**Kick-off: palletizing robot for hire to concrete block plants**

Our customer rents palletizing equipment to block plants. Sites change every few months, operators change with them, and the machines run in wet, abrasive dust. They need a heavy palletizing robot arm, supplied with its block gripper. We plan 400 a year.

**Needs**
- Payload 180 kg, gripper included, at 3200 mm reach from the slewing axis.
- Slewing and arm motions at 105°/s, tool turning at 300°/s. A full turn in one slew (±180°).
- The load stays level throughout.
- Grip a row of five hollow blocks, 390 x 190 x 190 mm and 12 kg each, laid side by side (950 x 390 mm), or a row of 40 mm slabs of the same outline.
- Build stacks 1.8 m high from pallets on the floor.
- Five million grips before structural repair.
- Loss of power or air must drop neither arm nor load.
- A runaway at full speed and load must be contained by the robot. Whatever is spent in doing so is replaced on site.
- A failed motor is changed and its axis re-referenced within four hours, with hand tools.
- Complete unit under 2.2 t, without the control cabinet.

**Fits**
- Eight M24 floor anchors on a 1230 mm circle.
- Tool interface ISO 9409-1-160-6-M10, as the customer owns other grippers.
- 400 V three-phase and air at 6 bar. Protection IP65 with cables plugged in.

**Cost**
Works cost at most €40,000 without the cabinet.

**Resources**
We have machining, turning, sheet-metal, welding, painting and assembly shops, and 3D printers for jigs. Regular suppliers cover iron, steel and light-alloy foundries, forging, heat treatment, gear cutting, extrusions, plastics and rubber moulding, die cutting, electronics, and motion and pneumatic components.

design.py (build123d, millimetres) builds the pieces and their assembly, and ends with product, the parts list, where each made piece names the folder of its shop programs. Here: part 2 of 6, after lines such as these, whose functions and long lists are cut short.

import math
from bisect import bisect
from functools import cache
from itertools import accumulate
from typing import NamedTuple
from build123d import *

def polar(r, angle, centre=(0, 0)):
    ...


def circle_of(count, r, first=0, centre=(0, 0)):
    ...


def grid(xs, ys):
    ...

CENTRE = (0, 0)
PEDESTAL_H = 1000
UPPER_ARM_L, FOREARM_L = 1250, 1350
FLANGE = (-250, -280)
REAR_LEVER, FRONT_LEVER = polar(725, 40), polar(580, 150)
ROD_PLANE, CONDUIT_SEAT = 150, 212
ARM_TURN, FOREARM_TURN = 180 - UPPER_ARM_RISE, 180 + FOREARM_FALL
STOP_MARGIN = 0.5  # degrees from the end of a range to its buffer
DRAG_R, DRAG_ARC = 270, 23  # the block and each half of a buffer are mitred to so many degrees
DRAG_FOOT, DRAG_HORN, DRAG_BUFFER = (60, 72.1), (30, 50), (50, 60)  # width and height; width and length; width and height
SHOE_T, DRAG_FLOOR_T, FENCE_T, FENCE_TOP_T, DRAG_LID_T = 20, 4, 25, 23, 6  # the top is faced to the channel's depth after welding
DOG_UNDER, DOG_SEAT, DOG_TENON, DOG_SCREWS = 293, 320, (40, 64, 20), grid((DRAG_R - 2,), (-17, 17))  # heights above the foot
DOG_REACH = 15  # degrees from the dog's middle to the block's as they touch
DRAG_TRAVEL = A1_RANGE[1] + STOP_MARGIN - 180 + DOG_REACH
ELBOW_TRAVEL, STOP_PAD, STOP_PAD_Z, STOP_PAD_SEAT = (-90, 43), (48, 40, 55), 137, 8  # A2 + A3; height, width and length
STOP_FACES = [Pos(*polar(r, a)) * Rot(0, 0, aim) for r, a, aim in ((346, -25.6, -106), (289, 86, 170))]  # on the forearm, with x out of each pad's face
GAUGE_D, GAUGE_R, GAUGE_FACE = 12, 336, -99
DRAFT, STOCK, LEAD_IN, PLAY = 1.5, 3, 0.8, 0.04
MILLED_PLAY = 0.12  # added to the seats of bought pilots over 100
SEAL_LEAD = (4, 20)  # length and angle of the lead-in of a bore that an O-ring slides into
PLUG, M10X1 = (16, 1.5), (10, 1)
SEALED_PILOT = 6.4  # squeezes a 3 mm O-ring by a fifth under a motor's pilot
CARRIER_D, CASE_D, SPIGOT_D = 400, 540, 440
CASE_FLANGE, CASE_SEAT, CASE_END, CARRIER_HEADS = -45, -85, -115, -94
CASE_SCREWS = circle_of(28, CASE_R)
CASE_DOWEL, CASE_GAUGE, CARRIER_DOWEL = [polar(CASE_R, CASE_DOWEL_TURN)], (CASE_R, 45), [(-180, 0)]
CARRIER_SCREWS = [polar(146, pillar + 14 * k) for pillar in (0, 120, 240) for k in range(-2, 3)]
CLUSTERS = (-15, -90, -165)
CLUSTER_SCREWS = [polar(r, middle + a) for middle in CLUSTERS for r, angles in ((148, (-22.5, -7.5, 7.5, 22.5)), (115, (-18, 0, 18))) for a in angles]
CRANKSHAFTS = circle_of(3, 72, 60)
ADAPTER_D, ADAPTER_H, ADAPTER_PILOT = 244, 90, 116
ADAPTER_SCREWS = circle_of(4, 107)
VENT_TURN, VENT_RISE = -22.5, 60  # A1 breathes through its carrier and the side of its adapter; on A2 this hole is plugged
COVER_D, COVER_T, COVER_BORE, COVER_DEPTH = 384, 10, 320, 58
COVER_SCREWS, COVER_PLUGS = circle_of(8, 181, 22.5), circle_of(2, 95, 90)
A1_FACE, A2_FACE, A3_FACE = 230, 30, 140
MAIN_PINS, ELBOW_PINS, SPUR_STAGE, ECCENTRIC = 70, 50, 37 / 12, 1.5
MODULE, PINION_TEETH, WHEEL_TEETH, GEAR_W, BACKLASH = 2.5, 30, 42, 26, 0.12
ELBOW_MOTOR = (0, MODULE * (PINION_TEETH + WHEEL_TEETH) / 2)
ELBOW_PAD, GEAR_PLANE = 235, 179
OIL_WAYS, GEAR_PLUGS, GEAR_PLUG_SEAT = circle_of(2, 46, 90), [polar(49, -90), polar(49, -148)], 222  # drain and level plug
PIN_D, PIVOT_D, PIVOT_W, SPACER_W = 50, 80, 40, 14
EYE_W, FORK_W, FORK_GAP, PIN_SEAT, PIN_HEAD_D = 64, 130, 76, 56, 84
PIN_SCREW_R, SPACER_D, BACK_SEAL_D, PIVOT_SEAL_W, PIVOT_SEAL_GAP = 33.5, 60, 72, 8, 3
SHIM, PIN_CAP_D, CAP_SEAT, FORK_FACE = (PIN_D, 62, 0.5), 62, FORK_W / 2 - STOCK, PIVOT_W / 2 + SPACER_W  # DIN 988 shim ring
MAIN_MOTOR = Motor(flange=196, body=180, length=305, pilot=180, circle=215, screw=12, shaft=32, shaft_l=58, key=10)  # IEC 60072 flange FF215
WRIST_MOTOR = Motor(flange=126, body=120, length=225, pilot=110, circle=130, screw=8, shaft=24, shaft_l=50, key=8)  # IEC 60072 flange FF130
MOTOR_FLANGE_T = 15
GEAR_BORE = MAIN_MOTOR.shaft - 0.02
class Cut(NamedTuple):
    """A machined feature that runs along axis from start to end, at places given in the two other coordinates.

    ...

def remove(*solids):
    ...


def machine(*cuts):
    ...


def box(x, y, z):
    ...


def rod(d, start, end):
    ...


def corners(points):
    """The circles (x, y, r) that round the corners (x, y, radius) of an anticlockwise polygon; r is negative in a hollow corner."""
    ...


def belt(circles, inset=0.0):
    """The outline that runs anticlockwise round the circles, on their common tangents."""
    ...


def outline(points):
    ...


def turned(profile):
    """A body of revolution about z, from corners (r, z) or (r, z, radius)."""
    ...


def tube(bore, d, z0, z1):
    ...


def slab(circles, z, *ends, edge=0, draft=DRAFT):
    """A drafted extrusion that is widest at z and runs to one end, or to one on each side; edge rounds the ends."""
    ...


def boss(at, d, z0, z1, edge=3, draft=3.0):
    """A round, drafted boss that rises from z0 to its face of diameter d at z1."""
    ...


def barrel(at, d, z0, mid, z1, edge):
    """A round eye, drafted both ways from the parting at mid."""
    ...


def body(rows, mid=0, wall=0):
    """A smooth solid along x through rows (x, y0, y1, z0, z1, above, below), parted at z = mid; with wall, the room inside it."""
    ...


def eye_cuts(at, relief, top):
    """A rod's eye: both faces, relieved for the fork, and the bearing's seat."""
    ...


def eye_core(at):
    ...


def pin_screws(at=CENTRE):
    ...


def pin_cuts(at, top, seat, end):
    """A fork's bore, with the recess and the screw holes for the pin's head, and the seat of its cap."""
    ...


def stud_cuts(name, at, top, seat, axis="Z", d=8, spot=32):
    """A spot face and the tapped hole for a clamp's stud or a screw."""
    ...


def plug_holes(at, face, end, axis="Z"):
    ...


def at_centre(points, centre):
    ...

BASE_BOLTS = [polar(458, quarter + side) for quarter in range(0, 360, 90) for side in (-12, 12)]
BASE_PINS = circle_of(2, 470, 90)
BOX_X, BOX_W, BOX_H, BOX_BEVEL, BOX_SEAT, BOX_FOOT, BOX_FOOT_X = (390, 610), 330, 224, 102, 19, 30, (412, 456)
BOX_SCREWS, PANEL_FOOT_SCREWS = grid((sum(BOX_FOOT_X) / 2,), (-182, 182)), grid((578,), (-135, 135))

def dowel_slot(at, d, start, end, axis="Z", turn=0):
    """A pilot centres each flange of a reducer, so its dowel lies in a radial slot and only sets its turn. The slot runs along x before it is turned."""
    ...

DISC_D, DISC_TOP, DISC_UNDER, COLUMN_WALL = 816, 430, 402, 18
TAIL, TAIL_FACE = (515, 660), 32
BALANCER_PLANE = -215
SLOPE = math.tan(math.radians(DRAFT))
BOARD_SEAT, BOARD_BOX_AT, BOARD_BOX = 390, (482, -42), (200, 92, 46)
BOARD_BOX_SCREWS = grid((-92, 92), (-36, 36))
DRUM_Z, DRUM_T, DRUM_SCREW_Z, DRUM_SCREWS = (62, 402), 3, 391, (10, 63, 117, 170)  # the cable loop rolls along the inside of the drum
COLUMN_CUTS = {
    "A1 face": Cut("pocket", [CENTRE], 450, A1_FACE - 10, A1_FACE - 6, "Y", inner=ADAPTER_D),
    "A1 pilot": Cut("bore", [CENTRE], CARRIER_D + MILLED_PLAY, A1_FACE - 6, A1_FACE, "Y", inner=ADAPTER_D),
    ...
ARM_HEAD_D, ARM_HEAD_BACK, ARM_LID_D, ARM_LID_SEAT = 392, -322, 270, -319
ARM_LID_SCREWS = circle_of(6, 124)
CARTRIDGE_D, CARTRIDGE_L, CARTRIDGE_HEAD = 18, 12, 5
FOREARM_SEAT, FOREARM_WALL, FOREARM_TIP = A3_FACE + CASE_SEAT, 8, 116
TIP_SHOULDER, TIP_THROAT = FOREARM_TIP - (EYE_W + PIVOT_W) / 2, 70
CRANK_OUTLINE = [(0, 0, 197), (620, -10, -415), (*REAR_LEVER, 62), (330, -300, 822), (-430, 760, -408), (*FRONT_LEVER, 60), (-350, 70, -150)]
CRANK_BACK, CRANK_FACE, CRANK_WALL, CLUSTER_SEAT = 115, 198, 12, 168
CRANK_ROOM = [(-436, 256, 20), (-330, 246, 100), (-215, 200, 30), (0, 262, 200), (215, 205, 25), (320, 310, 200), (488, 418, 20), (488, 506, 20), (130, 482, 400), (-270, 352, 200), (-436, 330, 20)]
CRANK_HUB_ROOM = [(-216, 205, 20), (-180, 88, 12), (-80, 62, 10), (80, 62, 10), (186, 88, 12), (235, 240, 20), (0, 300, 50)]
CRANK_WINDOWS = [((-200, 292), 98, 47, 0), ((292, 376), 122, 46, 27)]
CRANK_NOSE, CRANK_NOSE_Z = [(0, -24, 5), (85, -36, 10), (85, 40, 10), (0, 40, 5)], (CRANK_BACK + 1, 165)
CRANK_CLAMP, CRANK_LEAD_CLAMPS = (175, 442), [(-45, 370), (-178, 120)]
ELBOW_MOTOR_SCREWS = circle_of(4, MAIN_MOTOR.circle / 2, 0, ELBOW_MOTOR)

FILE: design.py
CRANK_CUTS = {
    "carrier face": Cut("face", [CENTRE], 420, A3_FACE - STOCK - 1, A3_FACE),
    "gear room": Cut("bore", [CENTRE], ADAPTER_PILOT + MILLED_PLAY, A3_FACE, A3_FACE + 10),
    "wheel room": Cut("pocket", [CENTRE], ADAPTER_PILOT - 1, A3_FACE + 10, GEAR_PLANE + GEAR_W + 2),
    "dowel": dowel_slot(*CARRIER_DOWEL, 12, A3_FACE, A3_FACE + 17),
    **eye_cuts([REAR_LEVER, FRONT_LEVER], 160, CRANK_FACE + 1),
    "motor pad": Cut("face", [ELBOW_MOTOR], 340, ELBOW_PAD + STOCK + 3, ELBOW_PAD),
    "pinion room": Cut("pocket", [ELBOW_MOTOR], 88, ELBOW_PAD, GEAR_PLANE - 8),
    "motor pilot": Cut("bore", [ELBOW_MOTOR], MAIN_MOTOR.pilot + MILLED_PLAY, ELBOW_PAD, ELBOW_PAD - SEALED_PILOT, inner=86),
    "motor screws": Cut("tap", ELBOW_MOTOR_SCREWS, 12, ELBOW_PAD, ELBOW_PAD - 22),
    "plug seats": Cut("pocket", GEAR_PLUGS, 26, ELBOW_PAD, GEAR_PLUG_SEAT),
    "plug holes": plug_holes(GEAR_PLUGS, GEAR_PLUG_SEAT, GEAR_PLANE + GEAR_W + 2),
    "cluster seats": Cut("pocket", CLUSTER_SCREWS, 27, CLUSTER_SEAT + 6, CLUSTER_SEAT),
    "cluster holes": Cut("drill", CLUSTER_SCREWS, 17.5, CLUSTER_SEAT, A3_FACE, through=True),
    **stud_cuts("clamp", [CRANK_CLAMP, *CRANK_LEAD_CLAMPS], CONDUIT_SEAT + 4, CONDUIT_SEAT, spot=44),
}


@cache
def crank_outside():
    with BuildPart() as part:
        add(slab(CRANK_OUTLINE, ROD_PLANE, CRANK_BACK, CRANK_FACE, edge=12))
        # Both ends thin down to pass between the forks' cheeks.
        remove(boss(REAR_LEVER, 470, CRANK_FACE + 2, ROD_PLANE + 35, edge=0, draft=82), boss(FRONT_LEVER, 230, CRANK_FACE + 2, ROD_PLANE + 35, edge=0, draft=82))
        add(slab(corners([(*polar(148, a, ELBOW_MOTOR), 50) for a in range(0, 360, 90)]), CRANK_FACE - 8, ELBOW_PAD + STOCK, draft=3))
        add(boss(CENTRE, 146, CRANK_FACE - 8, ELBOW_PAD - 10, edge=10))
        add(Rot(0, 0, FOREARM_TURN - ELBOW_TRAVEL[0] + STOP_MARGIN) * STOP_FACES[1] * slab(corners(CRANK_NOSE), ROD_PLANE, *CRANK_NOSE_Z, edge=3))
        add([boss(at, 32, CRANK_FACE - 14, CONDUIT_SEAT + STOCK) for at in CRANK_CUTS["clamp seats"].at])
        remove(boss(CENTRE, 468, CRANK_BACK - 5, A3_FACE - STOCK, edge=4, draft=10))
        for middle in CLUSTERS:
            pocket = [(*polar(98, middle - 32), 17), (*polar(176, middle - 32), 22), (*polar(174, middle - 11), 150), (*polar(174, middle + 11), 150),
                      (*polar(176, middle + 32), 22), (*polar(98, middle + 32), 17)]
            remove(slab(corners(pocket), ELBOW_PAD - 5, CLUSTER_SEAT + STOCK))
    return part.part


@cache
def crank_cores():
    """The hollow with its two windows, the gears' room, and the holes of both eyes."""
    with BuildPart() as part:
        add([slab(corners(CRANK_HUB_ROOM), ROD_PLANE + 6, CRANK_FACE - 14), slab(corners([(*polar(122, a, ELBOW_MOTOR), 36) for a in range(0, 360, 90)]), ROD_PLANE + 20, 204)])
        remove(tube(0, 160, 100, 250), Pos(*ELBOW_MOTOR) * tube(0, 124, 100, 250))
        add(slab(corners(CRANK_ROOM), ROD_PLANE, CRANK_BACK + CRANK_WALL, ROD_PLANE + 26, edge=8))
        for at, a, b, turn in CRANK_WINDOWS:
            add(Solid.make_loft([Pos(*at, z) * Rot(0, 0, turn) * Wire([Edge.make_ellipse(a - less, b - less)]) for z, less in ((ROD_PLANE + 5, 0), (250, 2.5))]))
    gears = barrel(CENTRE, 108, 100, ROD_PLANE, GEAR_PLANE + GEAR_W - 2, 4) + boss(ELBOW_MOTOR, 76, GEAR_PLANE - 4, 270, edge=0, draft=DRAFT)
    return part.part, gears, eye_core(REAR_LEVER), eye_core(FRONT_LEVER)


def make_bell_crank():
    with BuildPart() as part:
        add(crank_outside())
        remove(*crank_cores())
        machine(*CRANK_CUTS.values())
    return part.part


# Stop plate: a cast bow, drawn in its place on the forearm. Its flange lies under seven screws of the reducer's case, and its rim hangs down round that case

STOP_SEAT, STOP_FLANGE_T, STOP_RIM, STOP_BOW_TOP, STOP_END_TOP = A3_FACE + CASE_FLANGE, 15, 10, 124, 162
STOP_PARTING, STOP_PLATE_TOP = STOP_SEAT - STOCK, STOP_SEAT + STOP_FLANGE_T
STOP_PLATE_SCREWS, STOP_PLATE_ENDS, STOP_PLATE_R, STOP_STEP_R = CASE_SCREWS[-1:] + CASE_SCREWS[:6], (-19, 71), 229, 257
STOP_BOW_OUTSIDE = [(359, -62, 60), (276, 112, 400), (196, 214, 300), (128, 272, 150)]
STOP_BOW_INSIDE = [(122, 232, 150), (200, 176, 240), (252, 84, 240), (272, 0, 200), (309, -72, 25)]
STOP_SADDLE, STOP_SADDLE_TURN = (-215, -60, 80, 185), 30  # where the bow's back falls from each end, and where it is lowest
STOP_END_W, STOP_POST, STOP_POST_SEAT = 46, (298, 10), 150
STOP_PAD_SEATS = [face * Pos(-STOP_PAD[2], 0, STOP_PAD_Z) * Rot(0, 90 - DRAFT, 0) for face in STOP_FACES]
STOP_PLATE_CUTS = {"screw holes": Cut("drill", STOP_PLATE_SCREWS, 17.5, STOP_PLATE_TOP, STOP_SEAT, through=True), **stud_cuts("post", [STOP_POST], STOP_POST_SEAT + STOCK + 1, STOP_POST_SEAT, spot=36)}
STOP_PAD_TAPS = [Cut("tap", [CENTRE], 8, 0, -24, frame=seat) for seat in STOP_PAD_SEATS]


def stop_bow_plan():
    heel = SLOPE * (STOP_PAD_Z - STOP_PARTING) - STOP_PAD[2]
    first, second = ([(*tuple((face * Pos(heel, hand * STOP_END_W / 2)).position)[:2], 8) for hand in (-1, 1)] for face in STOP_FACES)
    return corners(first + STOP_BOW_OUTSIDE + second + STOP_BOW_INSIDE)


@cache
def stop_plate_casting():
    back = zip(STOP_SADDLE, (STOP_END_TOP, STOP_BOW_TOP, STOP_BOW_TOP, STOP_END_TOP))
    above = outline([(-400, STOP_END_TOP), *((y, z, 100) for y, z in back), (400, STOP_END_TOP), (400, 200), (-400, 200)])
    with BuildPart() as bow:
        add(slab(stop_bow_plan(), STOP_PARTING, STOP_SEAT - STOP_RIM, STOP_END_TOP + 5))
        remove(Rot(0, 0, STOP_SADDLE_TURN) * Solid.extrude(Plane.YZ * above, (400, 0, 0)))
        fillet([e for e in bow.edges() if min((e @ 0).Z, (e @ 1).Z) > STOP_PLATE_TOP], 5)
    start, end = STOP_PLATE_ENDS
    with BuildPart() as part:
        flange = [(150, start, 5), (330, start + 3, 5), (296, 4, 100), (280, 30, 200), (280, 52, 200), (280, end, 5), (150, end, 5)]
        add(slab(corners([(*polar(r, a), k) for r, a, k in flange]), STOP_PARTING, STOP_PLATE_TOP + STOCK))
        add([bow.part, boss(STOP_POST, 26, STOP_PLATE_TOP, STOP_POST_SEAT + STOCK)])
        remove(boss(CENTRE, 2 * STOP_PLATE_R, STOP_BOW_TOP, STOP_PARTING, edge=0, draft=DRAFT), boss(CENTRE, CASE_D + 2 - 2 * STOCK, STOP_SEAT - 2 * STOP_RIM, STOP_PARTING, edge=0))
    return part.part


def make_stop_plate():
    with BuildPart() as part:
        add(stop_plate_casting())
        remove(tube(0, CASE_D + 2, STOP_SEAT - STOP_RIM, STOP_SEAT), tube(0, 2 * STOP_STEP_R, STOP_PLATE_TOP, STOP_END_TOP))
        machine(*STOP_PLATE_CUTS.values(), *STOP_PAD_TAPS)
    return part.part


# Levelling rods: z = 0 is their middle plane


class Rod(NamedTuple):
    length: float
    eye: float
    throat: float
    half: list
    channel: list
    web: float
    clamps: list
    scoops: list

    @property
    def ends(self):
        return [CENTRE, (self.length, 0)]

    @property
    def cuts(self):
        forks = {f"fork {k}": Cut("flat", [(x - 55, -FORK_FACE - SHIM[2]), (x + 55, FORK_FACE)], 20, 44, -44, "Y") for k, (x, _) in enumerate(self.ends, 1)}
        clamps = stud_cuts("clamp", self.clamps, FORK_W / 2 + 4, CONDUIT_SEAT - ROD_PLANE, spot=44) if self.clamps else {}
        return {**pin_cuts(self.ends, FORK_W / 2 + 4, PIN_SEAT, -CAP_SEAT), **clamps, **forks}


REAR_ROD = Rod(UPPER_ARM_L, 142, 235, [(0, -66, 66, -62, 62, 7, 7), (130, -58, 46, -62, 62, 7, 7), (250, -60, 30, -60, 60, 6, 6), (400, -66, 14, -36, 52, 5, 5),
                                       (625, -70, 8, -34, 48, 5, 5)], [(400, -22, 200), (258, 10, 18), (258, -44, 18), (500, -53, 200)], 30, [(165, -10), (600, -30), (1085, -10)],
               [([(425, -38, 20), (685, -38, 20), (745, 60, 20), (365, 60, 20)], -15),  # the scoops in its far side clear the elbow's reducer and stop plate
                ([(305, -32, 10), (460, -32, 10), (460, 60, 10), (270, 60, 10)], -30)])
FRONT_ROD = Rod(FOREARM_L, 128, 200, [(0, -59, 59, -62, 62, 7, 7), (150, -42, 42, -60, 60, 6, 6), (250, -35, 35, -44, 44, 4, 4), (380, -30, 30, -28, 28, 3, 3),
                                      (675, -28, 28, -25, 25, 3, 3)], [(380, 12, 200), (221, 20, 16), (221, -20, 16), (380, -12, 200)], 9, [],
                [([(435, 0, 10), (635, 0, 10), (675, 60, 10), (395, 60, 10)], -8),  # while a pad is crushed, the scoops in its far side clear the elbow's reducer and the forearm
                 ([(-70, 44, 10), (70, 44, 10), (70, 90, 10), (-70, 90, 10)], -60)])


def rod_outside(link):
    with BuildPart() as part:
        add(body(link.half + [(link.length - x, *rest) for x, *rest in link.half[-2::-1]]))
        add([barrel(at, link.eye, -FORK_W / 2, 0, FORK_W / 2, 8) for at in link.ends])
        for at in link.clamps:
            add(boss(at, 32, 40, FORK_W / 2))
        for scoop, floor in link.scoops:
            remove(slab(corners(scoop), -80, floor, edge=6))
    return part.part


def rod_cores(link):
    """The slots of both forks, which leave a boss with stock inside each cheek, and the channel in the far side."""
    with BuildPart() as slot:
        add(slab(corners([(-110, -110, 15), (link.throat, -110, 15), (link.throat, 110, 15), (-110, 110, 15)]), 0, -FORK_GAP / 2, FORK_GAP / 2, edge=8))
        remove(*(boss(CENTRE, 82, way * (FORK_GAP / 2 + 2), way * (FORK_FACE - 2), edge=5) for way in (1, -1)))
        add(barrel(CENTRE, 44, -90, 0, 90, 0))
    channel = link.channel + [(link.length - x, y, r) for x, y, r in link.channel[::-1]]
    return slot.part, Pos(link.length, 0) * Rot(0, 0, 180) * slot.part, slab(corners(channel), 0, -85, link.web, edge=5)


def levelling_rod(link):
    with BuildPart() as part:
        add(rod_outside(link))
        remove(*rod_cores(link))
        machine(*link.cuts.values())
    return part.part


def make_rear_rod():
    return levelling_rod(REAR_ROD)


def make_front_rod():
    return levelling_rod(FRONT_ROD)


# Wrist housing

WRIST_FOOT, WRIST_DECK, WRIST_CHEEK, WRIST_PIN_SEAT, WRIST_CAP_SEAT = -175, -85, (136, 176), 173, 179
A4_OFFSET = 112
A4, A4_MOTOR = (FLANGE[0], 0), (FLANGE[0] - A4_OFFSET, 0)
WRIST_CASE_SCREWS, WRIST_SPIGOT = circle_of(8, 116, 22.5), 196
A4_DOWEL_R, A4_DOWEL_TURN = 62, 30
A4_GAUGE, A4_DOWEL = [(110, 0)], [polar(A4_DOWEL_R, A4_DOWEL_TURN)]  # the case's pin hole takes its dowel above and the gauge pin below
WRIST_BOWL = [(WRIST_FOOT - STOCK, 114, 386, -135, 135, 2, 2), (-150, 96, 409, -143, 143, 2.2, 2.2), (-115, 55, 440, -158, 158, 2.8, 2.8), (WRIST_DECK + STOCK, 20, 462, -168, 168, 3.2, 3.2)]
WRIST_LEVER = [(*FRONT_LEVER, 60), (-310, 25, 122), (-240, -75, 62), (-130, -70, 60), (0, 0, 100), (20, 900, -775), (-372, 305, -68)]
WRIST_FAR_CHEEK = [(0, 0, 100), (-250, -92, 42), (-130, -70, 60)]
WRIST_WINDOW = [(-455, 150, 10), (-335, 22, 70), (-165, 2, 14), (-280, 112, 200)]
WRIST_CLAMP, WRIST_CLAMP_SEAT = (-140, 0), 180
WRIST_PLUGS, WRIST_FORK = grid((15,), (-50, 50)), FOREARM_TIP - EYE_W / 2 + FORK_FACE

WRIST_CUTS = {
    "foot": Cut("pocket", [A4], 300, WRIST_FOOT - STOCK - 1, WRIST_FOOT, "Y", inner=170),
    "case pilot": Cut("bore", [A4], WRIST_SPIGOT + MILLED_PLAY, WRIST_FOOT, WRIST_FOOT + 17, "Y", inner=180, lead=SEAL_LEAD),
    "case screws": Cut("tap", at_centre(WRIST_CASE_SCREWS, A4), 12, WRIST_FOOT, WRIST_FOOT + 29, "Y"),
    "case dowel": dowel_slot(*at_centre(A4_GAUGE, A4), GAUGE_D, WRIST_FOOT, WRIST_FOOT + 17, "Y"),
    "motor pad": Cut("flat", [(A4_MOTOR[0] - 70, -70), (A4[0] + 45, 70)], 20, WRIST_DECK + STOCK + 1, WRIST_DECK, "Y"),
    "pinion room": Cut("pocket", [A4_MOTOR], 58, WRIST_DECK, -146, "Y"),
    "motor pilot": Cut("bore", [A4_MOTOR], WRIST_MOTOR.pilot + MILLED_PLAY, WRIST_DECK, WRIST_DECK - SEALED_PILOT, "Y", inner=56),
    "motor screws": Cut("tap", at_centre(WRIST_MOTOR.screws, A4_MOTOR), 8, WRIST_DECK, WRIST_DECK - 21, "Y"),
    "tube hole": Cut("pocket", [A4], 50, WRIST_DECK, -120, "Y"),
    "seal seat": Cut("bore", [A4], 62, WRIST_DECK, WRIST_DECK - 9, "Y", inner=48),
    "plug holes": plug_holes(at_centre(WRIST_PLUGS, A4), WRIST_DECK, -113, "Y"),
    "fork": Cut("flat", [(-58, -WRIST_FORK - SHIM[2]), (58, WRIST_FORK)], 20, 46, -46, "Y"),
    **pin_cuts([CENTRE], 190, WRIST_PIN_SEAT, -WRIST_CAP_SEAT),
    **eye_cuts([FRONT_LEVER], 140, 190),
    **stud_cuts("clamp", [WRIST_CLAMP], WRIST_CLAMP_SEAT + 4, WRIST_CLAMP_SEAT, spot=44),
}


@cache
def wrist_casting():
    inner, outer = WRIST_CHEEK
    with BuildPart() as part:
        add(Rot(0, 0, 90) * body(WRIST_BOWL))
        remove(tube(0, 204, -inner - 1, inner + 1))
        add([slab(WRIST_LEVER, inner, outer, edge=16), slab(WRIST_FAR_CHEEK, -inner, -outer, edge=16)])
        remove(slab(corners(WRIST_WINDOW), outer + 2, inner - 2, draft=3))
        add(boss(FRONT_LEVER, 122, ROD_PLANE - EYE_W / 2 - STOCK, ROD_PLANE + EYE_W / 2 + STOCK, edge=2, draft=DRAFT))
        for way in (1, -1):
            add([boss(CENTRE, 140, way * (outer - 5), way * (WRIST_CAP_SEAT + STOCK)), boss(CENTRE, 84, way * (inner + 5), way * FOREARM_TIP, edge=5)])
        add(boss(WRIST_CLAMP, 32, outer - 5, WRIST_CLAMP_SEAT + STOCK))
        remove(rod(188, (A4[0], WRIST_FOOT - 10, 0), (A4[0], -118, 0)), eye_core(FRONT_LEVER), barrel(CENTRE, 49, -215, 0, 215, 0))
        remove(Rot(0, 0, 90) * (body(WRIST_BOWL, wall=30) & box((-141, -112), (0, 500), (-200, 200))))
    return part.part


def make_wrist_housing():
    with BuildPart() as part:
        add(wrist_casting())
        machine(*WRIST_CUTS.values())
    return part.part


# Servomotors, bought with brake and resolver

SOCKET_RISE, SOCKET_L = 45, 36
PLUG_L = {23: 58, 40: 78}  # M23 and M40 circular connectors


def motor_bore(m):
    return m.circle - 3.3 * m.screw - 12


def key_block(m, z0, z1, play=0.0):
    """A DIN 6885 key along +x of the shaft; with play, its keyway."""
    return box((m.shaft / 4, m.shaft / 2 + 3 + play), (-m.key / 2, m.key / 2), (z0, z1))

def make_motor_housing(m):
    notch, rear, room = m.screws[0][0] - 1.15 * m.screw, 0.86 * m.length, motor_bore(m) / 2
    with BuildPart() as part:
        with BuildSketch():
            Rectangle(m.flange, m.flange)
            Circle(m.circle / 2 + 1.1 * m.screw, mode=Mode.INTERSECT)
        extrude(amount=MOTOR_FLANGE_T)
        with BuildSketch(Plane.XY.offset(MOTOR_FLANGE_T)) as shell:
            Rectangle(m.body, 2 * notch)
            Rectangle(2 * notch, m.body)
            fillet(shell.vertices(), 0.6 * m.screw)
        extrude(amount=rear - MOTOR_FLANGE_T)
        with BuildSketch(Plane.XY.offset(rear)):
            Rectangle(m.body - 12, m.body - 12)
            Rectangle(2.8 * notch, 2.8 * notch, rotation=45, mode=Mode.INTERSECT)
        extrude(amount=m.length - rear)
        chamfer(part.edges().group_by(Axis.Z)[-1], 4)
        add([tube(0, m.pilot - PLAY, -4, 0), boss(CENTRE, 0.22 * m.body, m.length, m.length + 8, edge=5, draft=25)])
        remove(turned([(0, -4), (m.shaft / 2 + 0.5, -4), (m.shaft / 2 + 0.5, 2), (1.1 * m.shaft, 2), (1.1 * m.shaft, 20), (room, 20), (room, 0.8 * m.length),
                       (1.1 * m.shaft, 0.8 * m.length), (1.1 * m.shaft, m.length - 6), (0, m.length - 6)]))
        machine(Cut("drill", m.screws, m.screw + 1.5, MOTOR_FLANGE_T, 0))
        cover_screws = grid((-0.22 * m.body, 0.22 * m.body), (-0.35 * m.body, 0.35 * m.body))
        machine(Cut("ring", cover_screws, 11, m.length, m.length - 4, inner=8.5))
        remove(*(Pos(*at) * hexagon(4, m.length - 3, m.length) for at in cover_screws))
    return part.part


def make_motor_rotor(m):
    with BuildPart() as part:
        add([tube(0, m.shaft, -m.shaft_l, m.length - 10), tube(0, 0.6 * motor_bore(m) - 2, 30, 0.6 * m.length), key_block(m, 3 - m.shaft_l, -14)])
    return part.part


def make_motor_stator(m):
    return tube(0.6 * motor_bore(m), motor_bore(m) - 0.1, 24, 0.62 * m.length)


def make_motor_brake(m):
    return tube(m.shaft + 1, 0.85 * motor_bore(m), 0.65 * m.length, 0.8 * m.length)


def make_motor_bearing(m):
    return tube(m.shaft + PLAY, 2.2 * m.shaft - PLAY, 0, m.shaft / 2)


def make_resolver(m):
    return tube(m.shaft + 1, 2.2 * m.shaft - PLAY, m.length - 28, m.length - 8)


def socket_mouth(d):
    way = Vector(math.cos(math.radians(SOCKET_RISE)), 0, math.sin(math.radians(SOCKET_RISE)))
    return Plane(Vector(0, 0, d / 2 + 8) + way * SOCKET_L, x_dir=(0, 1, 0), z_dir=way).location


def make_motor_socket(d):
    with BuildPart() as part:
        add([box((-d / 2 - 2, d / 2 + 2), (-d / 2 - 2, d / 2 + 2), (0, 5)), boss(CENTRE, d + 1, 5, d + 6, edge=d / 3, draft=1)])
        add(socket_mouth(d) * tube(0, d, -SOCKET_L, 0))
    return part.part


def make_plug(d):
    r, end = d / 2, PLUG_L[d]
    return turned([(0, 0), (r, 0), (r, -10), (r + 3, -10), (r + 3, 14, 1), (r + 0.5, 14), (r + 0.5, end - 20), (r - 2, end - 16), (r - 2, end, 3), (0, end)])


# Cycloidal reducers of A1, A2 and A3, bought

CARRIER_TAPS = Cut("tap", ADAPTER_SCREWS, 10, 0, -22)
ELBOW_CARRIER_TAPS = Cut("tap", CLUSTER_SCREWS, 16, 0, -34)
MAIN_BEARING, MAIN_BEARINGS_AT = (350, 406, 18), (-42, -102)
FACE_RINGS = (135, 260, 325)  # O-rings of 4 mm cord: round the pilot, and on both sides of screws that pass through from the oil
INPUT_D, INPUT_HUB_D, DISCS_AT = 36, 55, ((ECCENTRIC, -61), (-ECCENTRIC, -83))


def pillars(play=0):
    pillar = outline([(*polar(112 - play, -35 - play / 2), 8), *((*polar(168 + play, a), 8) for a in (-35 - play / 2, -12, 12, 35 + play / 2)), (*polar(112 - play, 35 + play / 2), 8)])
    return [Rot(0, 0, a) * pillar for a in (0, 120, 240)]


def make_reducer_case():
    r, race = (SPIGOT_D - PLAY) / 2, MAIN_BEARING[1] / 2
    with BuildPart() as part:
        add(turned([(race, CASE_END), (r - 1, CASE_END), (r, CASE_END + 2), (r, -105), (r - 3.2, -105), (r - 3.2, -99.6), (r, -99.6), (r, CASE_SEAT), (CASE_D / 2, CASE_SEAT),
                    (CASE_D / 2, CASE_FLANGE, 2), (226, CASE_FLANGE), (226, -14, 2), (215, -14), (215, -23), (race, -23), (race, -42), (182, -42), (182, -84), (race, -84)]))
        machine(Cut("drill", CASE_SCREWS, 17.5, CASE_FLANGE, CASE_SEAT), Cut("ream", CASE_DOWEL, 12, CASE_SEAT, CASE_SEAT + 17),
                Cut("ream", [polar(*CASE_GAUGE)], GAUGE_D, CASE_FLANGE, CASE_SEAT))
    return part.part


def carrier(rings, *cuts):
    race, pilot = MAIN_BEARING[0] / 2, (ADAPTER_PILOT - PLAY) / 2
    with BuildPart() as part:
        add(turned([(INPUT_D / 2, -42), (race, -42), (race, -24), ((CARRIER_D - PLAY) / 2, -24), ((CARRIER_D - PLAY) / 2, 0), (pilot, 0), (pilot, 6), (INPUT_D / 2, 6)]))
        remove(*(tube(bore - 1.4, bore + 9.4, -3.2, 0) for bore in rings))
        add([Solid.extrude(Pos(0, 0, -84) * pillar, (0, 0, 42)) for pillar in pillars()])
        add(turned([(INPUT_D / 2, -95), (129, -95), (129, -112), (race, -112), (race, -84), (INPUT_D / 2, -84)]))
        machine(Cut("drill", CRANKSHAFTS, 36, -96, -22), Cut("drill", OIL_WAYS, 12, 6, MAIN_BEARINGS_AT[0]), Cut("ream", CARRIER_DOWEL, 12, 0, -17), *cuts)
    return part.part


def make_reducer_carrier():
    return carrier(FACE_RINGS, CARRIER_TAPS, Cut("drill", CARRIER_SCREWS, 17.5, 0, CARRIER_HEADS), Cut("drill", CARRIER_SCREWS, 26, CARRIER_HEADS, CASE_END))


def make_elbow_carrier():
    return carrier(FACE_RINGS[:1], ELBOW_CARRIER_TAPS)


def make_main_bearing():
    return tube(MAIN_BEARING[0], MAIN_BEARING[1] - PLAY, 0, MAIN_BEARING[2])


def make_cycloid_disc():
    with BuildPart() as part:
        with BuildSketch():
            Circle(180)
            add(pillars(3), mode=Mode.SUBTRACT)
            with Locations(CENTRE, *CRANKSHAFTS):
                Circle(26, mode=Mode.SUBTRACT)
        extrude(amount=18)
    return part.part


def make_crankshaft():
    with BuildPart() as part:
        add([tube(0, 107, -110, -95.2), tube(0, 36 - PLAY, -96, -22.2)])
        add([Pos(throw, 0) * tube(0, 52 - PLAY, z, z + 18) for throw, z in DISCS_AT])
    return part.part


def make_input_pinion():
    with BuildPart() as part:
        add(turned([(0, -110), ((INPUT_D - PLAY) / 2, -110), ((INPUT_D - PLAY) / 2, 6.2), (INPUT_HUB_D / 2, 6.2), (INPUT_HUB_D / 2, 82, 1), (0, 82)]))
        remove(tube(0, MAIN_MOTOR.shaft, ADAPTER_H - MAIN_MOTOR.shaft_l - 0.2, 82), key_block(MAIN_MOTOR, 33, 82, 0.3))
    return part.part


def make_elbow_input_shaft():
    seat = GEAR_PLANE - A3_FACE
    with BuildPart() as part:
        add([tube(0, INPUT_D - PLAY, -110, 6.2), tube(0, 46, 6.2, seat), tube(0, 46, -113, -110.2), tube(0, 30, -111, -109)])
        add([tube(0, MAIN_MOTOR.shaft, seat, seat + GEAR_W), key_block(MAIN_MOTOR, seat + 1, seat + GEAR_W - 1)])
    return part.part


def make_output_seal():
    return tube(CARRIER_D - 4, 430, -23, -7)


ADAPTER_SEAL = (INPUT_HUB_D, 80, 10)
ADAPTER_SEAL_SEAT, ADAPTER_BORE = ADAPTER_H - 22, 64
ADAPTER_CUTS = {
    "screw heads": Cut("pocket", ADAPTER_SCREWS, 18, ADAPTER_H, ADAPTER_H - 15),
    "screw holes": Cut("drill", ADAPTER_SCREWS, 11, ADAPTER_H - 15, 0, through=True),
    "motor screws": Cut("tap", MAIN_MOTOR.screws, 12, ADAPTER_H, ADAPTER_H - 28),
    "vent": Cut("tap", [(0, VENT_RISE)], M10X1[0], ADAPTER_D / 2, ADAPTER_D / 2 - 13, "X", pitch=M10X1[1], frame=Rot(0, 0, VENT_TURN)),
    "vent passage": Cut("drill", [(0, VENT_RISE)], 8.5, ADAPTER_D / 2, ADAPTER_BORE / 2 - 1, "X", through=True, frame=Rot(0, 0, VENT_TURN)),
}


def stepped_bore(face, way, *steps):
    """The corners (r, z) of bores (diameter, floor) that follow each other inward from a face, each with its lead-in."""
    points = []
    for d, floor in steps:
        points += [(d / 2 + LEAD_IN, face), (d / 2, face + way * LEAD_IN), (d / 2, floor)]
        face = floor
    return points


ADAPTER_TOP_BORES = stepped_bore(ADAPTER_H, -1, (MAIN_MOTOR.pilot + MILLED_PLAY, ADAPTER_H - 5), (ADAPTER_SEAL[1], ADAPTER_SEAL_SEAT), (ADAPTER_BORE, 7))
ADAPTER_FOOT_BORE = stepped_bore(0, 1, (ADAPTER_PILOT, 7))


def make_motor_adapter():
    with BuildPart() as part:
        add(turned([(ADAPTER_D / 2, 0), (ADAPTER_D / 2, ADAPTER_H), *ADAPTER_TOP_BORES, *ADAPTER_FOOT_BORE[::-1]]))
        machine(*ADAPTER_CUTS.values())
    return part.part


def gear(teeth):
    pitch_r = MODULE * teeth / 2
    base, root, tip = pitch_r * math.cos(math.radians(20)), pitch_r - 1.25 * MODULE, pitch_r + MODULE

    def half_tooth(r):
        involutes = [math.tan(a) - a for a in (math.radians(20), math.acos(min(base / r, 1)))]
        return math.degrees((math.pi * MODULE / 2 - BACKLASH) / (2 * pitch_r) + involutes[0] - involutes[1])

    edges, start = [], max(base, root + 0.3)
    for a in (360 * k / teeth for k in range(teeth)):
        rising, falling = ([polar(r, a + side * half_tooth(r)) for r in (root, start, pitch_r, tip)] for side in (-1, 1))
        edges += [Edge.make_line(*rising[:2]), Edge.make_three_point_arc(*rising[1:]), Edge.make_three_point_arc(rising[3], polar(tip, a), falling[3]),
                  Edge.make_three_point_arc(*falling[:0:-1]), Edge.make_line(*falling[1::-1]), Edge.make_line(falling[0], polar(root, a + 360 / teeth - half_tooth(root)))]
    with BuildPart() as part:
        extrude(Face(Wire(edges)), GEAR_W, dir=(0, 0, 1))
        remove(tube(0, GEAR_BORE, 0, GEAR_W), key_block(MAIN_MOTOR, 0, GEAR_W, 0.3))
    return part.part


def make_elbow_pinion():
    return gear(PINION_TEETH)


def make_elbow_wheel():
    return gear(WHEEL_TEETH)


# Hollow cycloidal reducer of A4, bought

A4_CASE_D, A4_CASE_H, A4_FACE, A4_TUBE = 264, 62, -66, (38, 45)
A4_TEETH, A4_STAGE = (24, 88), 22
A4_CARRIER_TAPS = Cut("tap", circle_of(6, 62), 10, A4_FACE, A4_FACE + 20)
WRIST_BEARING, WRIST_SEAL, WRIST_GROOVE = (156, 184, 12), (A4_TUBE[1], 62, 8), (191.4, 6, 10)
TOOL_FACE = FLANGE[1] - WRIST_FOOT
TOOL_FLANGE_H, TOOL_PILOT = A4_FACE - TOOL_FACE, 100
TOOL_SCREWS, TOOL_DOWEL = circle_of(6, 80, 30), [(80, 0)]  # ISO 9409-1-160-6-M10
TOOL_FLANGE_RIM = [(99, 0), (100, 1), (100, 10), (121, 10), (122, 11), (122, TOOL_FLANGE_H)]
TOOL_FLANGE_BORES = stepped_bore(0, 1, (TOOL_PILOT, 8), (56, TOOL_FLANGE_H - 5)), stepped_bore(TOOL_FLANGE_H, -1, (80, TOOL_FLANGE_H - 5))
TOOL_FLANGE_CUTS = {
    "screw heads": Cut("pocket", A4_CARRIER_TAPS.at, 18, 0, 14),
    "screw holes": Cut("drill", A4_CARRIER_TAPS.at, 11, 14, TOOL_FLANGE_H, through=True),
    "tool screws": Cut("tap", TOOL_SCREWS, 10, 0, 22),
    "tool dowel": Cut("ream", TOOL_DOWEL, 10, 0, 12),
    "gauge": Cut("ream", A4_GAUGE, GAUGE_D, TOOL_FLANGE_RIM[2][1], TOOL_FLANGE_H, through=True),
    "carrier dowel": dowel_slot((A4_DOWEL_R, 0), 10, TOOL_FLANGE_H, TOOL_FLANGE_H - 12, turn=A4_DOWEL_TURN),
}
TOOL_FLANGE_RIM_HOLES = [Cut("drill", [(0, 22)], 12, TOOL_FLANGE_RIM[-1][0], TOOL_FLANGE_RIM[-1][0] - 6, "X", frame=Rot(0, 0, a)) for a in range(15, 360, 30)]


def make_wrist_reducer_case():
    race = WRIST_BEARING[1] / 2
    with BuildPart() as part:
        add(turned([(race, -A4_CASE_H), (A4_CASE_D / 2, -A4_CASE_H, 2), (A4_CASE_D / 2, 0), ((WRIST_SPIGOT - PLAY) / 2, 0), ((WRIST_SPIGOT - PLAY) / 2, 15, 1), (race, 15),
                    (race, 0), (84, 0), (84, -40), (race, -40)]))
        remove(tube(WRIST_GROOVE[0], WRIST_SPIGOT, *WRIST_GROOVE[1:]))
        machine(Cut("drill", WRIST_CASE_SCREWS, 13.5, 0, -48), Cut("drill", WRIST_CASE_SCREWS, 20, -48, -A4_CASE_H), Cut("ream", A4_GAUGE, GAUGE_D, 0, -A4_CASE_H))
    return part.part


def make_wrist_reducer_carrier():
    bore, neck, race = A4_TUBE[0] / 2, (A4_TUBE[1] - PLAY) / 2, WRIST_BEARING[0] / 2
    with BuildPart() as part:
        add(turned([(bore, A4_FACE - 4, 3), (40 - PLAY / 2, A4_FACE - 4), (40 - PLAY / 2, A4_FACE), (86, A4_FACE), (86, -52.2), (race, -52.2), (race, 14), (neck, 14), (neck, 98), (bore, 98, 2)]))
        add(tube(A4_TUBE[0], 60, 56.2, 60))
        machine(A4_CARRIER_TAPS, Cut("ream", A4_DOWEL, 10, A4_FACE, A4_FACE + 12))
    return part.part


def make_wrist_bearing():
    return tube(WRIST_BEARING[0], WRIST_BEARING[1] - PLAY, 0, WRIST_BEARING[2])


def make_centre_gear():
    return turned([(A4_TUBE[1] / 2, 14.2), (36, 14.2), (36, 34), (A4_TEETH[1] - 0.2, 34), (A4_TEETH[1] - 0.2, 50), (36, 50), (36, 56), (A4_TUBE[1] / 2, 56)])


def make_wrist_pinion():
    tip = WRIST_DECK - WRIST_FOOT - WRIST_MOTOR.shaft_l
    with BuildPart() as part:
        add([tube(0, 2 * A4_TEETH[0] - 0.4, 32, 52), tube(0, 40, 52, 80)])
        remove(tube(0, WRIST_MOTOR.shaft, tip, 80), key_block(WRIST_MOTOR, tip + 1, 80, 0.3))
    return part.part


def make_tool_flange():
    with BuildPart() as part:
        add(turned([*TOOL_FLANGE_RIM, *TOOL_FLANGE_BORES[1], *TOOL_FLANGE_BORES[0][::-1]]))
        machine(*TOOL_FLANGE_CUTS.values(), *TOOL_FLANGE_RIM_HOLES)
    return part.part


# Pins: z = 0 is the underside of the head

PIN_HEAD_T = 8
CAP_GAP = 1  # a pin ends so far short of its cap
ROD_PIN_L, WRIST_SHAFT_L, TAIL_PIN_L = PIN_SEAT + CAP_SEAT - CAP_GAP, WRIST_PIN_SEAT + WRIST_CAP_SEAT - CAP_GAP, TAIL_FACE - BALANCER_PLANE + PIVOT_W / 2 - 0.2
PIN_HOLES = {"screw holes": Cut("drill", pin_screws(), 6.6, PIN_HEAD_T, 0, through=True)}
PULLER_THREAD = Cut("tap", [CENTRE], 12, PIN_HEAD_T, PIN_HEAD_T - 26)
TAIL_PIN_HEAD_D = 92
SPACER_BORE = [(PIN_D / 2 + 1.05, SPACER_W), (PIN_D / 2 + 0.05, SPACER_W - 1), (PIN_D / 2 + 0.05, 1), (PIN_D / 2 + 1.05, 0)]
SPACER_RIM = [(SPACER_D / 2 - 1, 0), (SPACER_D / 2, 1), (SPACER_D / 2, SPACER_W - 1), (SPACER_D / 2 - 1, SPACER_W)]
# The tube between the wrist's inner rings is faced to the measured shoulders, so that each bearing holds one way without play. The throats keep it in line for the shaft
WRIST_TUBE_BORE, WRIST_TUBE_END = PIN_D + 1, [(SPACER_D / 2, TIP_SHOULDER), (SPACER_D / 2, TIP_SHOULDER - 2), (TIP_THROAT / 2 - 0.3, TIP_SHOULDER - 6)]
STUD_L = 10
CARTRIDGE_R = (CARTRIDGE_D + 0.05) / 2
CARTRIDGE = [(CARTRIDGE_R - 0.5, -CARTRIDGE_L), (CARTRIDGE_R, 1.5 - CARTRIDGE_L), (CARTRIDGE_R, 0), (13, 0), (13, CARTRIDGE_HEAD - 1), (12, CARTRIDGE_HEAD)]
CARTRIDGE_BORE = stepped_bore(CARTRIDGE_HEAD, -1, (GAUGE_D, -CARTRIDGE_L))


def pin_shank(length, head):
    r = (PIN_D - 0.02) / 2
    return [(r - 1, -length), (r, 3 - length), (r, 0), (head / 2, 0), (head / 2, PIN_HEAD_T)]


def cap_thread(length):
    return Cut("tap", [CENTRE], 12, -length, 30 - length)


def pin(length, head):
    with BuildPart() as part:
        add(turned([(0, -length), *pin_shank(length, head), (0, PIN_HEAD_T)]))
        machine(PULLER_THREAD, cap_thread(length), *PIN_HOLES.values())
    return part.part


def make_rod_pin():
    return pin(ROD_PIN_L, PIN_HEAD_D)


def make_wrist_shaft():
    return pin(WRIST_SHAFT_L, PIN_HEAD_D)


def make_tail_pin():
    return pin(TAIL_PIN_L, TAIL_PIN_HEAD_D)


def make_pivot_spacer():
    return turned(SPACER_RIM + SPACER_BORE)


def make_wrist_tube():
    half = [(WRIST_TUBE_BORE / 2, TIP_SHOULDER), *WRIST_TUBE_END]
    return turned([(r, -z) for r, z in half] + half[::-1])


def make_zeroing_cartridge():
    return turned(CARTRIDGE + CARTRIDGE_BORE)


# Plates and sheet


class Plate(NamedTuple):
    """A flat piece on z = 0: its outline, the holes (places, diameter) that are cut with it, and those drilled afterwards."""

    shape: Face
    thickness: float
    holes: tuple = ()
    drilled: tuple = ()

    def blank(self):
        with BuildSketch() as sketch:
            add(self.shape)
            for at, d in self.holes:
                with Locations(*at):
                    Circle(d / 2, mode=Mode.SUBTRACT)
        return sketch.sketch.face()


def plate(sizes):
    with BuildPart() as part:
        extrude(sizes.blank(), sizes.thickness, dir=(0, 0, 1))
        if sizes.drilled:
            machine(*sizes.drilled)
    return part.part


def tapped(at, d, thickness, pitch=0):
    return Cut("tap", at, d, thickness, 0, through=True, pitch=pitch)


def disc(d):
    return Face(Wire.make_circle(d / 2))


def oblong(w, h, r, at=CENTRE):
    return outline([(at[0] + x * w / 2, at[1] + y * h / 2, r) for x, y in ((-1, -1), (1, -1), (1, 1), (-1, 1))])


def octagon(flats):
    return circle_of(8, flats / 2 / math.cos(math.pi / 8), 22.5)


def folded(path, thickness, radius):
    """The section of a sheet whose middle follows path, bent to an inside radius."""
    points, sides = [Vector(p) for p in path], ([], [])
    ways = [(b - a).normalized() for a, b in zip(points, points[1:])]
    for p, a, b in zip(points, ways[:1] + ways, ways + ways[-1:]):
        for side, edge in zip((-1, 1), sides):
            q, turn = p + Vector(-a.Y - b.Y, a.X + b.X) * (side * thickness / 2 / (1 + a.dot(b))), side * a.cross(b).Z
            edge.append((q.X, q.Y, 0 if abs(turn) < 1e-6 else radius + thickness * (turn < 0)))
    return outline(sides[0] + sides[1][::-1])


PEDESTAL_FLATS, PEDESTAL_WALL_T, PEDESTAL_BEND_R = 1140, 8, 16
FLOOR_PLATE = Plate(outline([(*p, 20) for p in octagon(1320)]), 20, (([CENTRE], 900), (circle_of(8, 615), 26)), (tapped(circle_of(4, 660, 22.5), 20, 20),))  # anchor and jacking holes
LOCATING_PIN = (20, 18, 12, 12)  # DIN 6321: head (g6) and shank (n6), each across and long
# The top is faced, tapped and reamed after welding.
PEDESTAL_BORE = 780
PEDESTAL_TOP = Plate(outline([(*p, 20) for p in octagon(PEDESTAL_FLATS)]), 28, (([CENTRE], PEDESTAL_BORE),),
                     (tapped(BASE_BOLTS, 24, 28), Cut("ream", BASE_PINS, LOCATING_PIN[2], 28, 0, through=True)))
PEDESTAL_WALL_H = PEDESTAL_H - FLOOR_PLATE.thickness - PEDESTAL_TOP.thickness
HAND_HOLE_D, HAND_HOLE_Z = 300, PEDESTAL_WALL_H - 220  # the way to the oil cover of A1, whose magnetic plugs are cleaned at an overhaul
PEDESTAL_WALL = [(PEDESTAL_FLATS / 2 - 14, 0), *octagon(PEDESTAL_FLATS - 28)[:4], (14 - PEDESTAL_FLATS / 2, 0)]

# The hood: x runs across the box, y up from its seat, and z away from the drum
HOOD_T, HOOD_L, HOOD_EDGE, HOOD_SKIRT, DRUM_ROOM_D = 2, BOX_X[1] - BOX_X[0], 5, (88, -15), 840
HOOD = [(side * (BOX_W / 2 + x), y) for side in (-1, 1) for x, y in ((BOX_FOOT, HOOD_T / 2), (-HOOD_T / 2, HOOD_T / 2), (-HOOD_T / 2, BOX_H - HOOD_T / 2))[::-side]]
HOOD_TOP_L, HOOD_FOOT_Z = HOOD_L - BOX_BEVEL, [x - BOX_X[0] for x in BOX_FOOT_X]
HOOD_CHEEK = [(HOOD_EDGE, HOOD_SKIRT[0]), HOOD_SKIRT[::-1], (HOOD_SKIRT[1], HOOD_L), (BOX_H - HOOD_EDGE - BOX_BEVEL, HOOD_L), (BOX_H - HOOD_EDGE, HOOD_TOP_L)]
HOOD_SCREWS, HOOD_TOP_SCREWS = grid((100, 200), (10, 34)), grid((-120, 120), (88,))
# A strap on each side clamps the hood to the flanges of the box's front.
HOOD_STRAP = Plate(oblong(BOX_H - 16, 44, 3, (BOX_H / 2 + 3, 22)), 3, ((HOOD_SCREWS, 5.5),))
FRONT_T, FRONT_H, FRONT_NOTCH = 4, BOX_H - 2 * HOOD_EDGE, (-50, 90, 80)  # the notch for the harness: from, to and height
BOX_FRONT = [(BOX_X[0] + x, hand * (BOX_W / 2 - HOOD_T - FRONT_T / 2)) for x, hand in ((0, -1), (46, -1), (46, 1), (0, 1))]
FRONT_TAPS = [Cut("tap", [(BOX_X[0] + z, y - HOOD_EDGE) for y, z in HOOD_SCREWS], 5, hand * (BOX_W / 2 - HOOD_T), hand * (BOX_W / 2 - HOOD_T - FRONT_T), "Y", through=True) for hand in (1, -1)]
# The connector plate is folded to a foot, the box's back, its bevel and a lip under the hood. It comes and goes with the harness.
PANEL_T, PANEL_W, PANEL_X, PANEL_FLANGE = 6, BOX_W - 4 * HOOD_T, BOX_X[1] - 5, 45
PANEL_FOOT, PANEL_LIP = BOX_SEAT + PANEL_T / 2, BOX_SEAT + BOX_H - HOOD_T - PANEL_T / 2
PANEL_PATH = [(PANEL_X - PANEL_FLANGE, PANEL_FOOT), (PANEL_X, PANEL_FOOT), (PANEL_X, PANEL_LIP - BOX_BEVEL), (PANEL_X - BOX_BEVEL, PANEL_LIP), (PANEL_X - BOX_BEVEL - PANEL_FLANGE, PANEL_LIP)]
PANEL_BACK, PANEL_BEVEL, PANEL_TOP = (Plane((*at, PANEL_W / 2), (0, 0, -1), out).offset(PANEL_T / 2).location for at, out in (
    ((PANEL_X, BOX_SEAT), (1, 0, 0)), ((PANEL_X - BOX_BEVEL / 2, PANEL_LIP - BOX_BEVEL / 2), (1, 1, 0)), ((BOX_X[0], PANEL_LIP), (0, 1, 0))))
MOTOR_INLET, MOTOR_INLET_WINDOW, MOTOR_INLET_H, LATCH_PIN_Z = (-85, -20), (112, 36, 3), 28, 38  # heavy-duty housing, size 24B, on the bevel
MOTOR_INLET_SCREWS = at_centre(grid((-65, 65), (-16, 16)), MOTOR_INLET)
DATA_INLET, AIR_INLETS, SIGNAL_INLET, EARTH_STUD = (-125, 55), [(-40, 55), (0, 55)], (40, 55), (80, 85)
CABINET_EARTH = (120, 55)  # a screw of its own for the earth lead from the cabinet
PANEL_TAPS = [Cut("tap", at, d, 0, -PANEL_T, through=True, pitch=pitch, frame=face) for face, at, d, pitch in (
    (PANEL_BEVEL, MOTOR_INLET_SCREWS, 4, 0), (PANEL_BACK, [DATA_INLET], 20, 1.5), (PANEL_BACK, [*AIR_INLETS, SIGNAL_INLET], 16, 1.5), (PANEL_BACK, [EARTH_STUD, CABINET_EARTH], 6, 0),
    (PANEL_TOP, [(x, -z) for x, z in HOOD_TOP_SCREWS], 5, 0))]
DRUM_SEAM = 0.1

SQUEEZED = 0.8  # what is left of a gasket's thickness
OIL_COVER = Plate(disc(COVER_D), COVER_T, ((COVER_SCREWS, 9),), (tapped(COVER_PLUGS, PLUG[0], COVER_T, PLUG[1]),))
COVER_GASKET = Plate(disc(COVER_D), 1, ((COVER_SCREWS, 9), ([CENTRE], COVER_BORE + 8)))
ARM_LID = Plate(disc(ARM_LID_D), 3, ((ARM_LID_SCREWS, 6.6),))
TAIL_WASHER = Plate(disc(62), 8, (([CENTRE], 13.5),))
PIN_CAP = Plate(disc(PIN_CAP_D), 12, (([CENTRE], 13.5),))
HORN_CLAMP = (172, 990)
CONDUIT_BRACKET = Plate(Face(belt([(*HORN_CLAMP, 19), (*COLUMN_CUTS["bracket holes"].at[1], 19)])), 8, ((COLUMN_CUTS["bracket holes"].at, 9),), (tapped([HORN_CLAMP], 8, 8),))
BOLT_PLATE = Plate(oblong(56, 36, 6), 3, (([CENTRE], 13.5),))
# The channel of A1's stop is welded from shoe, floor, two fences and a top, and shut by a screwed lid
SHOE_SCREWS, COVERED_SCREWS = CASE_SCREWS[-9:-6] + CASE_SCREWS[7:10], CASE_SCREWS[-6:] + CASE_SCREWS[:7]
FENCE, DRAG_CHANNEL, HORN_SLOT = (227, 319, 85), (239, 307, DRAG_TRAVEL + 2.5 * DRAG_ARC), (252, 294, DRAG_TRAVEL + 1.9 * DRAG_ARC)  # radii, and degrees to each side
DRAG_LID_SCREWS = [polar((FENCE[k] + DRAG_CHANNEL[k]) / 2, a) for k in (0, 1) for a in range(-72, 73, 24)]
# The block's tails run close under the dog, which so keeps it from tipping.
DRAG_FLOOR_Z = A1_FACE + CASE_FLANGE + SHOE_T + DRAG_FLOOR_T
DRAG_TAIL_H, DRAG_STOP_H = DOG_UNDER - 1 - DRAG_FLOOR_Z, DOG_SEAT - 6 - DRAG_FLOOR_Z
DRAG_STOP_CUTS = {name: cut for hand in (-1, 1) for name, cut in (
    (f"shoulder {hand:+}", Cut("flat", [(hand * DRAG_HORN[0] / 2, -75), (hand * (DRAG_HORN[0] / 2 + 21), 75)], 20, DRAG_STOP_H, DRAG_FOOT[1])),
    (f"tail {hand:+}", Cut("flat", [(-26, hand * DRAG_HORN[1] / 2), (26, hand * 64)], 20, DRAG_STOP_H, DRAG_TAIL_H)))}
DOG_H, DOG_FLANK = DOG_SEAT - DOG_UNDER, [(Rot(0, 0, -DOG_REACH) * Pos(x, DRAG_HORN[1] / 2)).position for x in (244, 297)]  # it lies flat on the horn
DOG_OUTLINE = outline([(p.X, p.Y, 4) for p in DOG_FLANK] + [(p.X, -p.Y, 4) for p in DOG_FLANK[::-1]])
DOG_TENON_OUTLINE = oblong(DOG_TENON[0] - MILLED_PLAY, DOG_TENON[1] - MILLED_PLAY, 11, (DOG_SCREWS[0][0], 0))
DOG_CUTS = {"screw heads": Cut("pocket", DOG_SCREWS, 20, 0, 14), "screw holes": Cut("drill", DOG_SCREWS, 13.5, 14, DOG_H + DOG_TENON[2], through=True)}


def sector(inner, outer, half):
    return (outline([CENTRE, *(polar(2 * outer, half * k / 2) for k in range(-2, 3))]) & disc(2 * outer)) - disc(2 * inner)


STOP_SHOE = Plate(sector(FENCE[0], FENCE[1] + 3, 120) - [Face(belt([(*at, 14), (at[0] / 2, at[1] / 2, 14)])) for at in COVERED_SCREWS],
                  SHOE_T, (), (Cut("drill", SHOE_SCREWS, 17.5, SHOE_T, 0, through=True),))
STOP_FLOOR, STOP_FENCE = Plate(sector(*FENCE), DRAG_FLOOR_T), Plate(sector(*FENCE) - sector(*DRAG_CHANNEL), FENCE_T)
FENCE_TOP = STOP_FENCE._replace(thickness=FENCE_TOP_T, drilled=(Cut("tap", DRAG_LID_SCREWS, 5, FENCE_TOP_T, FENCE_TOP_T - 14),))
STOP_LID = Plate(sector(*FENCE) - sector(*HORN_SLOT), DRAG_LID_T, (), (Cut("drill", DRAG_LID_SCREWS, 5.5, DRAG_LID_T, 0, through=True),))


def make_floor_plate():
    return plate(FLOOR_PLATE)


def make_pedestal_top():
    return plate(PEDESTAL_TOP)


def make_pedestal_wall():
    with BuildPart() as part:
        extrude(folded(PEDESTAL_WALL, PEDESTAL_WALL_T, PEDESTAL_BEND_R), PEDESTAL_WALL_H, dir=(0, 0, 1))
    return part.part


def make_far_pedestal_wall():
    with BuildPart() as part:
        add(make_pedestal_wall())
        remove(rod(HAND_HOLE_D, (0, 0, HAND_HOLE_Z), (0, PEDESTAL_FLATS, HAND_HOLE_Z)))
    return part.part


def make_drum_guard():
    with BuildPart() as part:
        with BuildSketch(Plane.XZ.rotated((0, 0, DRUM_SEAM))):
            with Locations((DISC_D / 2, DRUM_Z[0])):
                Rectangle(DRUM_T, DRUM_Z[1] - DRUM_Z[0], align=Align.MIN)
        revolve(revolution_arc=180 - 2 * DRUM_SEAM)
        remove(*(rod(7, (0, 0, DRUM_SCREW_Z), (*polar(DISC_D, a), DRUM_SCREW_Z)) for a in DRUM_SCREWS))
    return part.part


def make_connector_hood():
    arch = [(x, max(y, HOOD_EDGE)) for x, y in HOOD[1:-1]]
    with BuildPart() as part:
        extrude(folded(arch, HOOD_T, HOOD_T), HOOD_TOP_L, dir=(0, 0, 1))
        extrude(Pos(0, 0, HOOD_FOOT_Z[0]) * folded(HOOD, HOOD_T, HOOD_T), HOOD_FOOT_Z[1] - HOOD_FOOT_Z[0], dir=(0, 0, 1))
        for x in (-BOX_W / 2, BOX_W / 2 - HOOD_T):
            extrude(Plane.YZ.offset(x) * outline(HOOD_CHEEK), HOOD_T, dir=(1, 0, 0))
        machine(Cut("drill", [(y, x - BOX_X[0]) for x, y in BOX_SCREWS], 7, HOOD_T, 0, "Y"), Cut("drill", HOOD_SCREWS, 5.5, BOX_W / 2, -BOX_W / 2, "X"),
                Cut("drill", HOOD_TOP_SCREWS, 6, BOX_H, BOX_H - HOOD_T, "Y"), Cut("pocket", [(0, -BOX_X[0])], DRUM_ROOM_D, BOX_H, BOX_H - HOOD_T, "Y"))
    return part.part


def make_hood_strap():
    return plate(HOOD_STRAP)


def make_connector_plate():
    with BuildPart() as part:
        extrude(folded(PANEL_PATH, PANEL_T, PANEL_T), PANEL_W, dir=(0, 0, 1))
        remove(PANEL_BEVEL * Solid.extrude(oblong(*MOTOR_INLET_WINDOW, MOTOR_INLET), (0, 0, -PANEL_T)))
        machine(*PANEL_TAPS, Cut("drill", [(x, PANEL_W / 2 - y) for x, y in PANEL_FOOT_SCREWS], 7, BOX_SEAT + PANEL_T, BOX_SEAT, "Y"))
    return part.part

def make_box_front():
    with BuildPart() as part:
        extrude(folded(BOX_FRONT, FRONT_T, FRONT_T), FRONT_H, dir=(0, 0, 1))
        machine(Cut("flat", [(FRONT_NOTCH[0], -FRONT_NOTCH[2]), FRONT_NOTCH[1:]], 40, *BOX_X, "X"), *FRONT_TAPS)
    return part.part


def make_oil_cover():
    return plate(OIL_COVER)


def make_cover_gasket():
    return plate(COVER_GASKET)


def make_arm_lid():
    return plate(ARM_LID)


def make_tail_washer():
    return plate(TAIL_WASHER)


def make_pin_cap():
    return plate(PIN_CAP)


def make_stop_shoe():
    return plate(STOP_SHOE)


def make_stop_fence():
    return plate(STOP_FENCE)


def make_stop_floor():
    return plate(STOP_FLOOR)


def make_fence_top():
    return plate(FENCE_TOP)


def make_stop_lid():
    return plate(STOP_LID)


def drag_segment(width):
    """The plan of a bar whose mitred ends point at A1, which lies DRAG_R away along -x."""
    return outline([(x, hand * (DRAG_R + x) * math.tan(math.radians(DRAG_ARC / 2))) for x, hand in ((-width / 2, -1), (width / 2, -1), (width / 2, 1), (-width / 2, 1))])


def make_drag_stop():
    with BuildPart() as part:
        extrude(drag_segment(DRAG_FOOT[0]), DRAG_STOP_H, dir=(0, 0, 1))
        machine(*DRAG_STOP_CUTS.values())
    return part.part


def make_stop_dog():
    with BuildPart() as part:
        extrude(DOG_OUTLINE, DOG_H, dir=(0, 0, 1))
        extrude(DOG_TENON_OUTLINE, DOG_H + DOG_TENON[2], dir=(0, 0, 1))
        machine(*DOG_CUTS.values())
    return part.part


def make_bolt_plate():
    return plate(BOLT_PLATE)


def make_conduit_bracket():
    return plate(CONDUIT_BRACKET)


# Resolver board and its box

BOARD, BOARD_HOLES, BOARD_BOX_FLOOR, STANDOFF_H = (150, 60, 1.6), grid((-70, 0, 70), (-25, 25)), BOARD_BOX[2] - 9, 6
BOARD_BOX_OUTLINE = oblong(*BOARD_BOX[:2], 6)
CABLE_ENTRIES = [(27 * k, -14.5) for k in range(-2, 3)]
# A plate on a gasket shuts the box off from the column. Each plug passes one of its M20 holes, and a split gland then closes round the lead
ENTRY_THREAD, GLAND_L, RESOLVER_LEAD_D, DATA_LEAD_D = (20, 1.5), 20, 5.4, 6.2
ENTRY_PLATE = Plate(BOARD_BOX_OUTLINE, 5, ((BOARD_BOX_SCREWS, 5.5),), (tapped(CABLE_ENTRIES, ENTRY_THREAD[0], 5, ENTRY_THREAD[1]),))
ENTRY_SEAL_EDGES = (174, 85, 8), (162, 72, 8)
ENTRY_SEAL = Plate(oblong(*ENTRY_SEAL_EDGES[0]) - oblong(*ENTRY_SEAL_EDGES[1]), 2)
BOARD_BOX_CUTS = {
    "seal's step": Cut("flat", [(-87.5, -43), (87.5, 43)], 16, 0, SQUEEZED * ENTRY_SEAL.thickness),
    "room": Cut("flat", [(-80, -35), (80, 35)], 16, SQUEEZED * ENTRY_SEAL.thickness, BOARD_BOX_FLOOR),
    "screw holes": Cut("drill", BOARD_BOX_SCREWS, 5.5, 0, BOARD_BOX[2], through=True),
    "standoffs": Cut("tap", BOARD_HOLES, 3, BOARD_BOX_FLOOR, BOARD_BOX_FLOOR + 7),
}


def make_board_box():
    with BuildPart() as part:
        extrude(BOARD_BOX_OUTLINE, BOARD_BOX[2], dir=(0, 0, 1))
        machine(*BOARD_BOX_CUTS.values())
    return part.part


def make_entry_plate():
    return plate(ENTRY_PLATE)


def make_gland(lead):
    """Its insert is drawn shut on the lead."""
    return turned([(lead / 2, -7), (ENTRY_THREAD[0] / 2, -7), (ENTRY_THREAD[0] / 2, 0), (12.5, 0), (12.5, 5), (11, 5), (11, 7), (12.5, 7), (12.5, GLAND_L, 3), (lead / 2, GLAND_L, 2)])
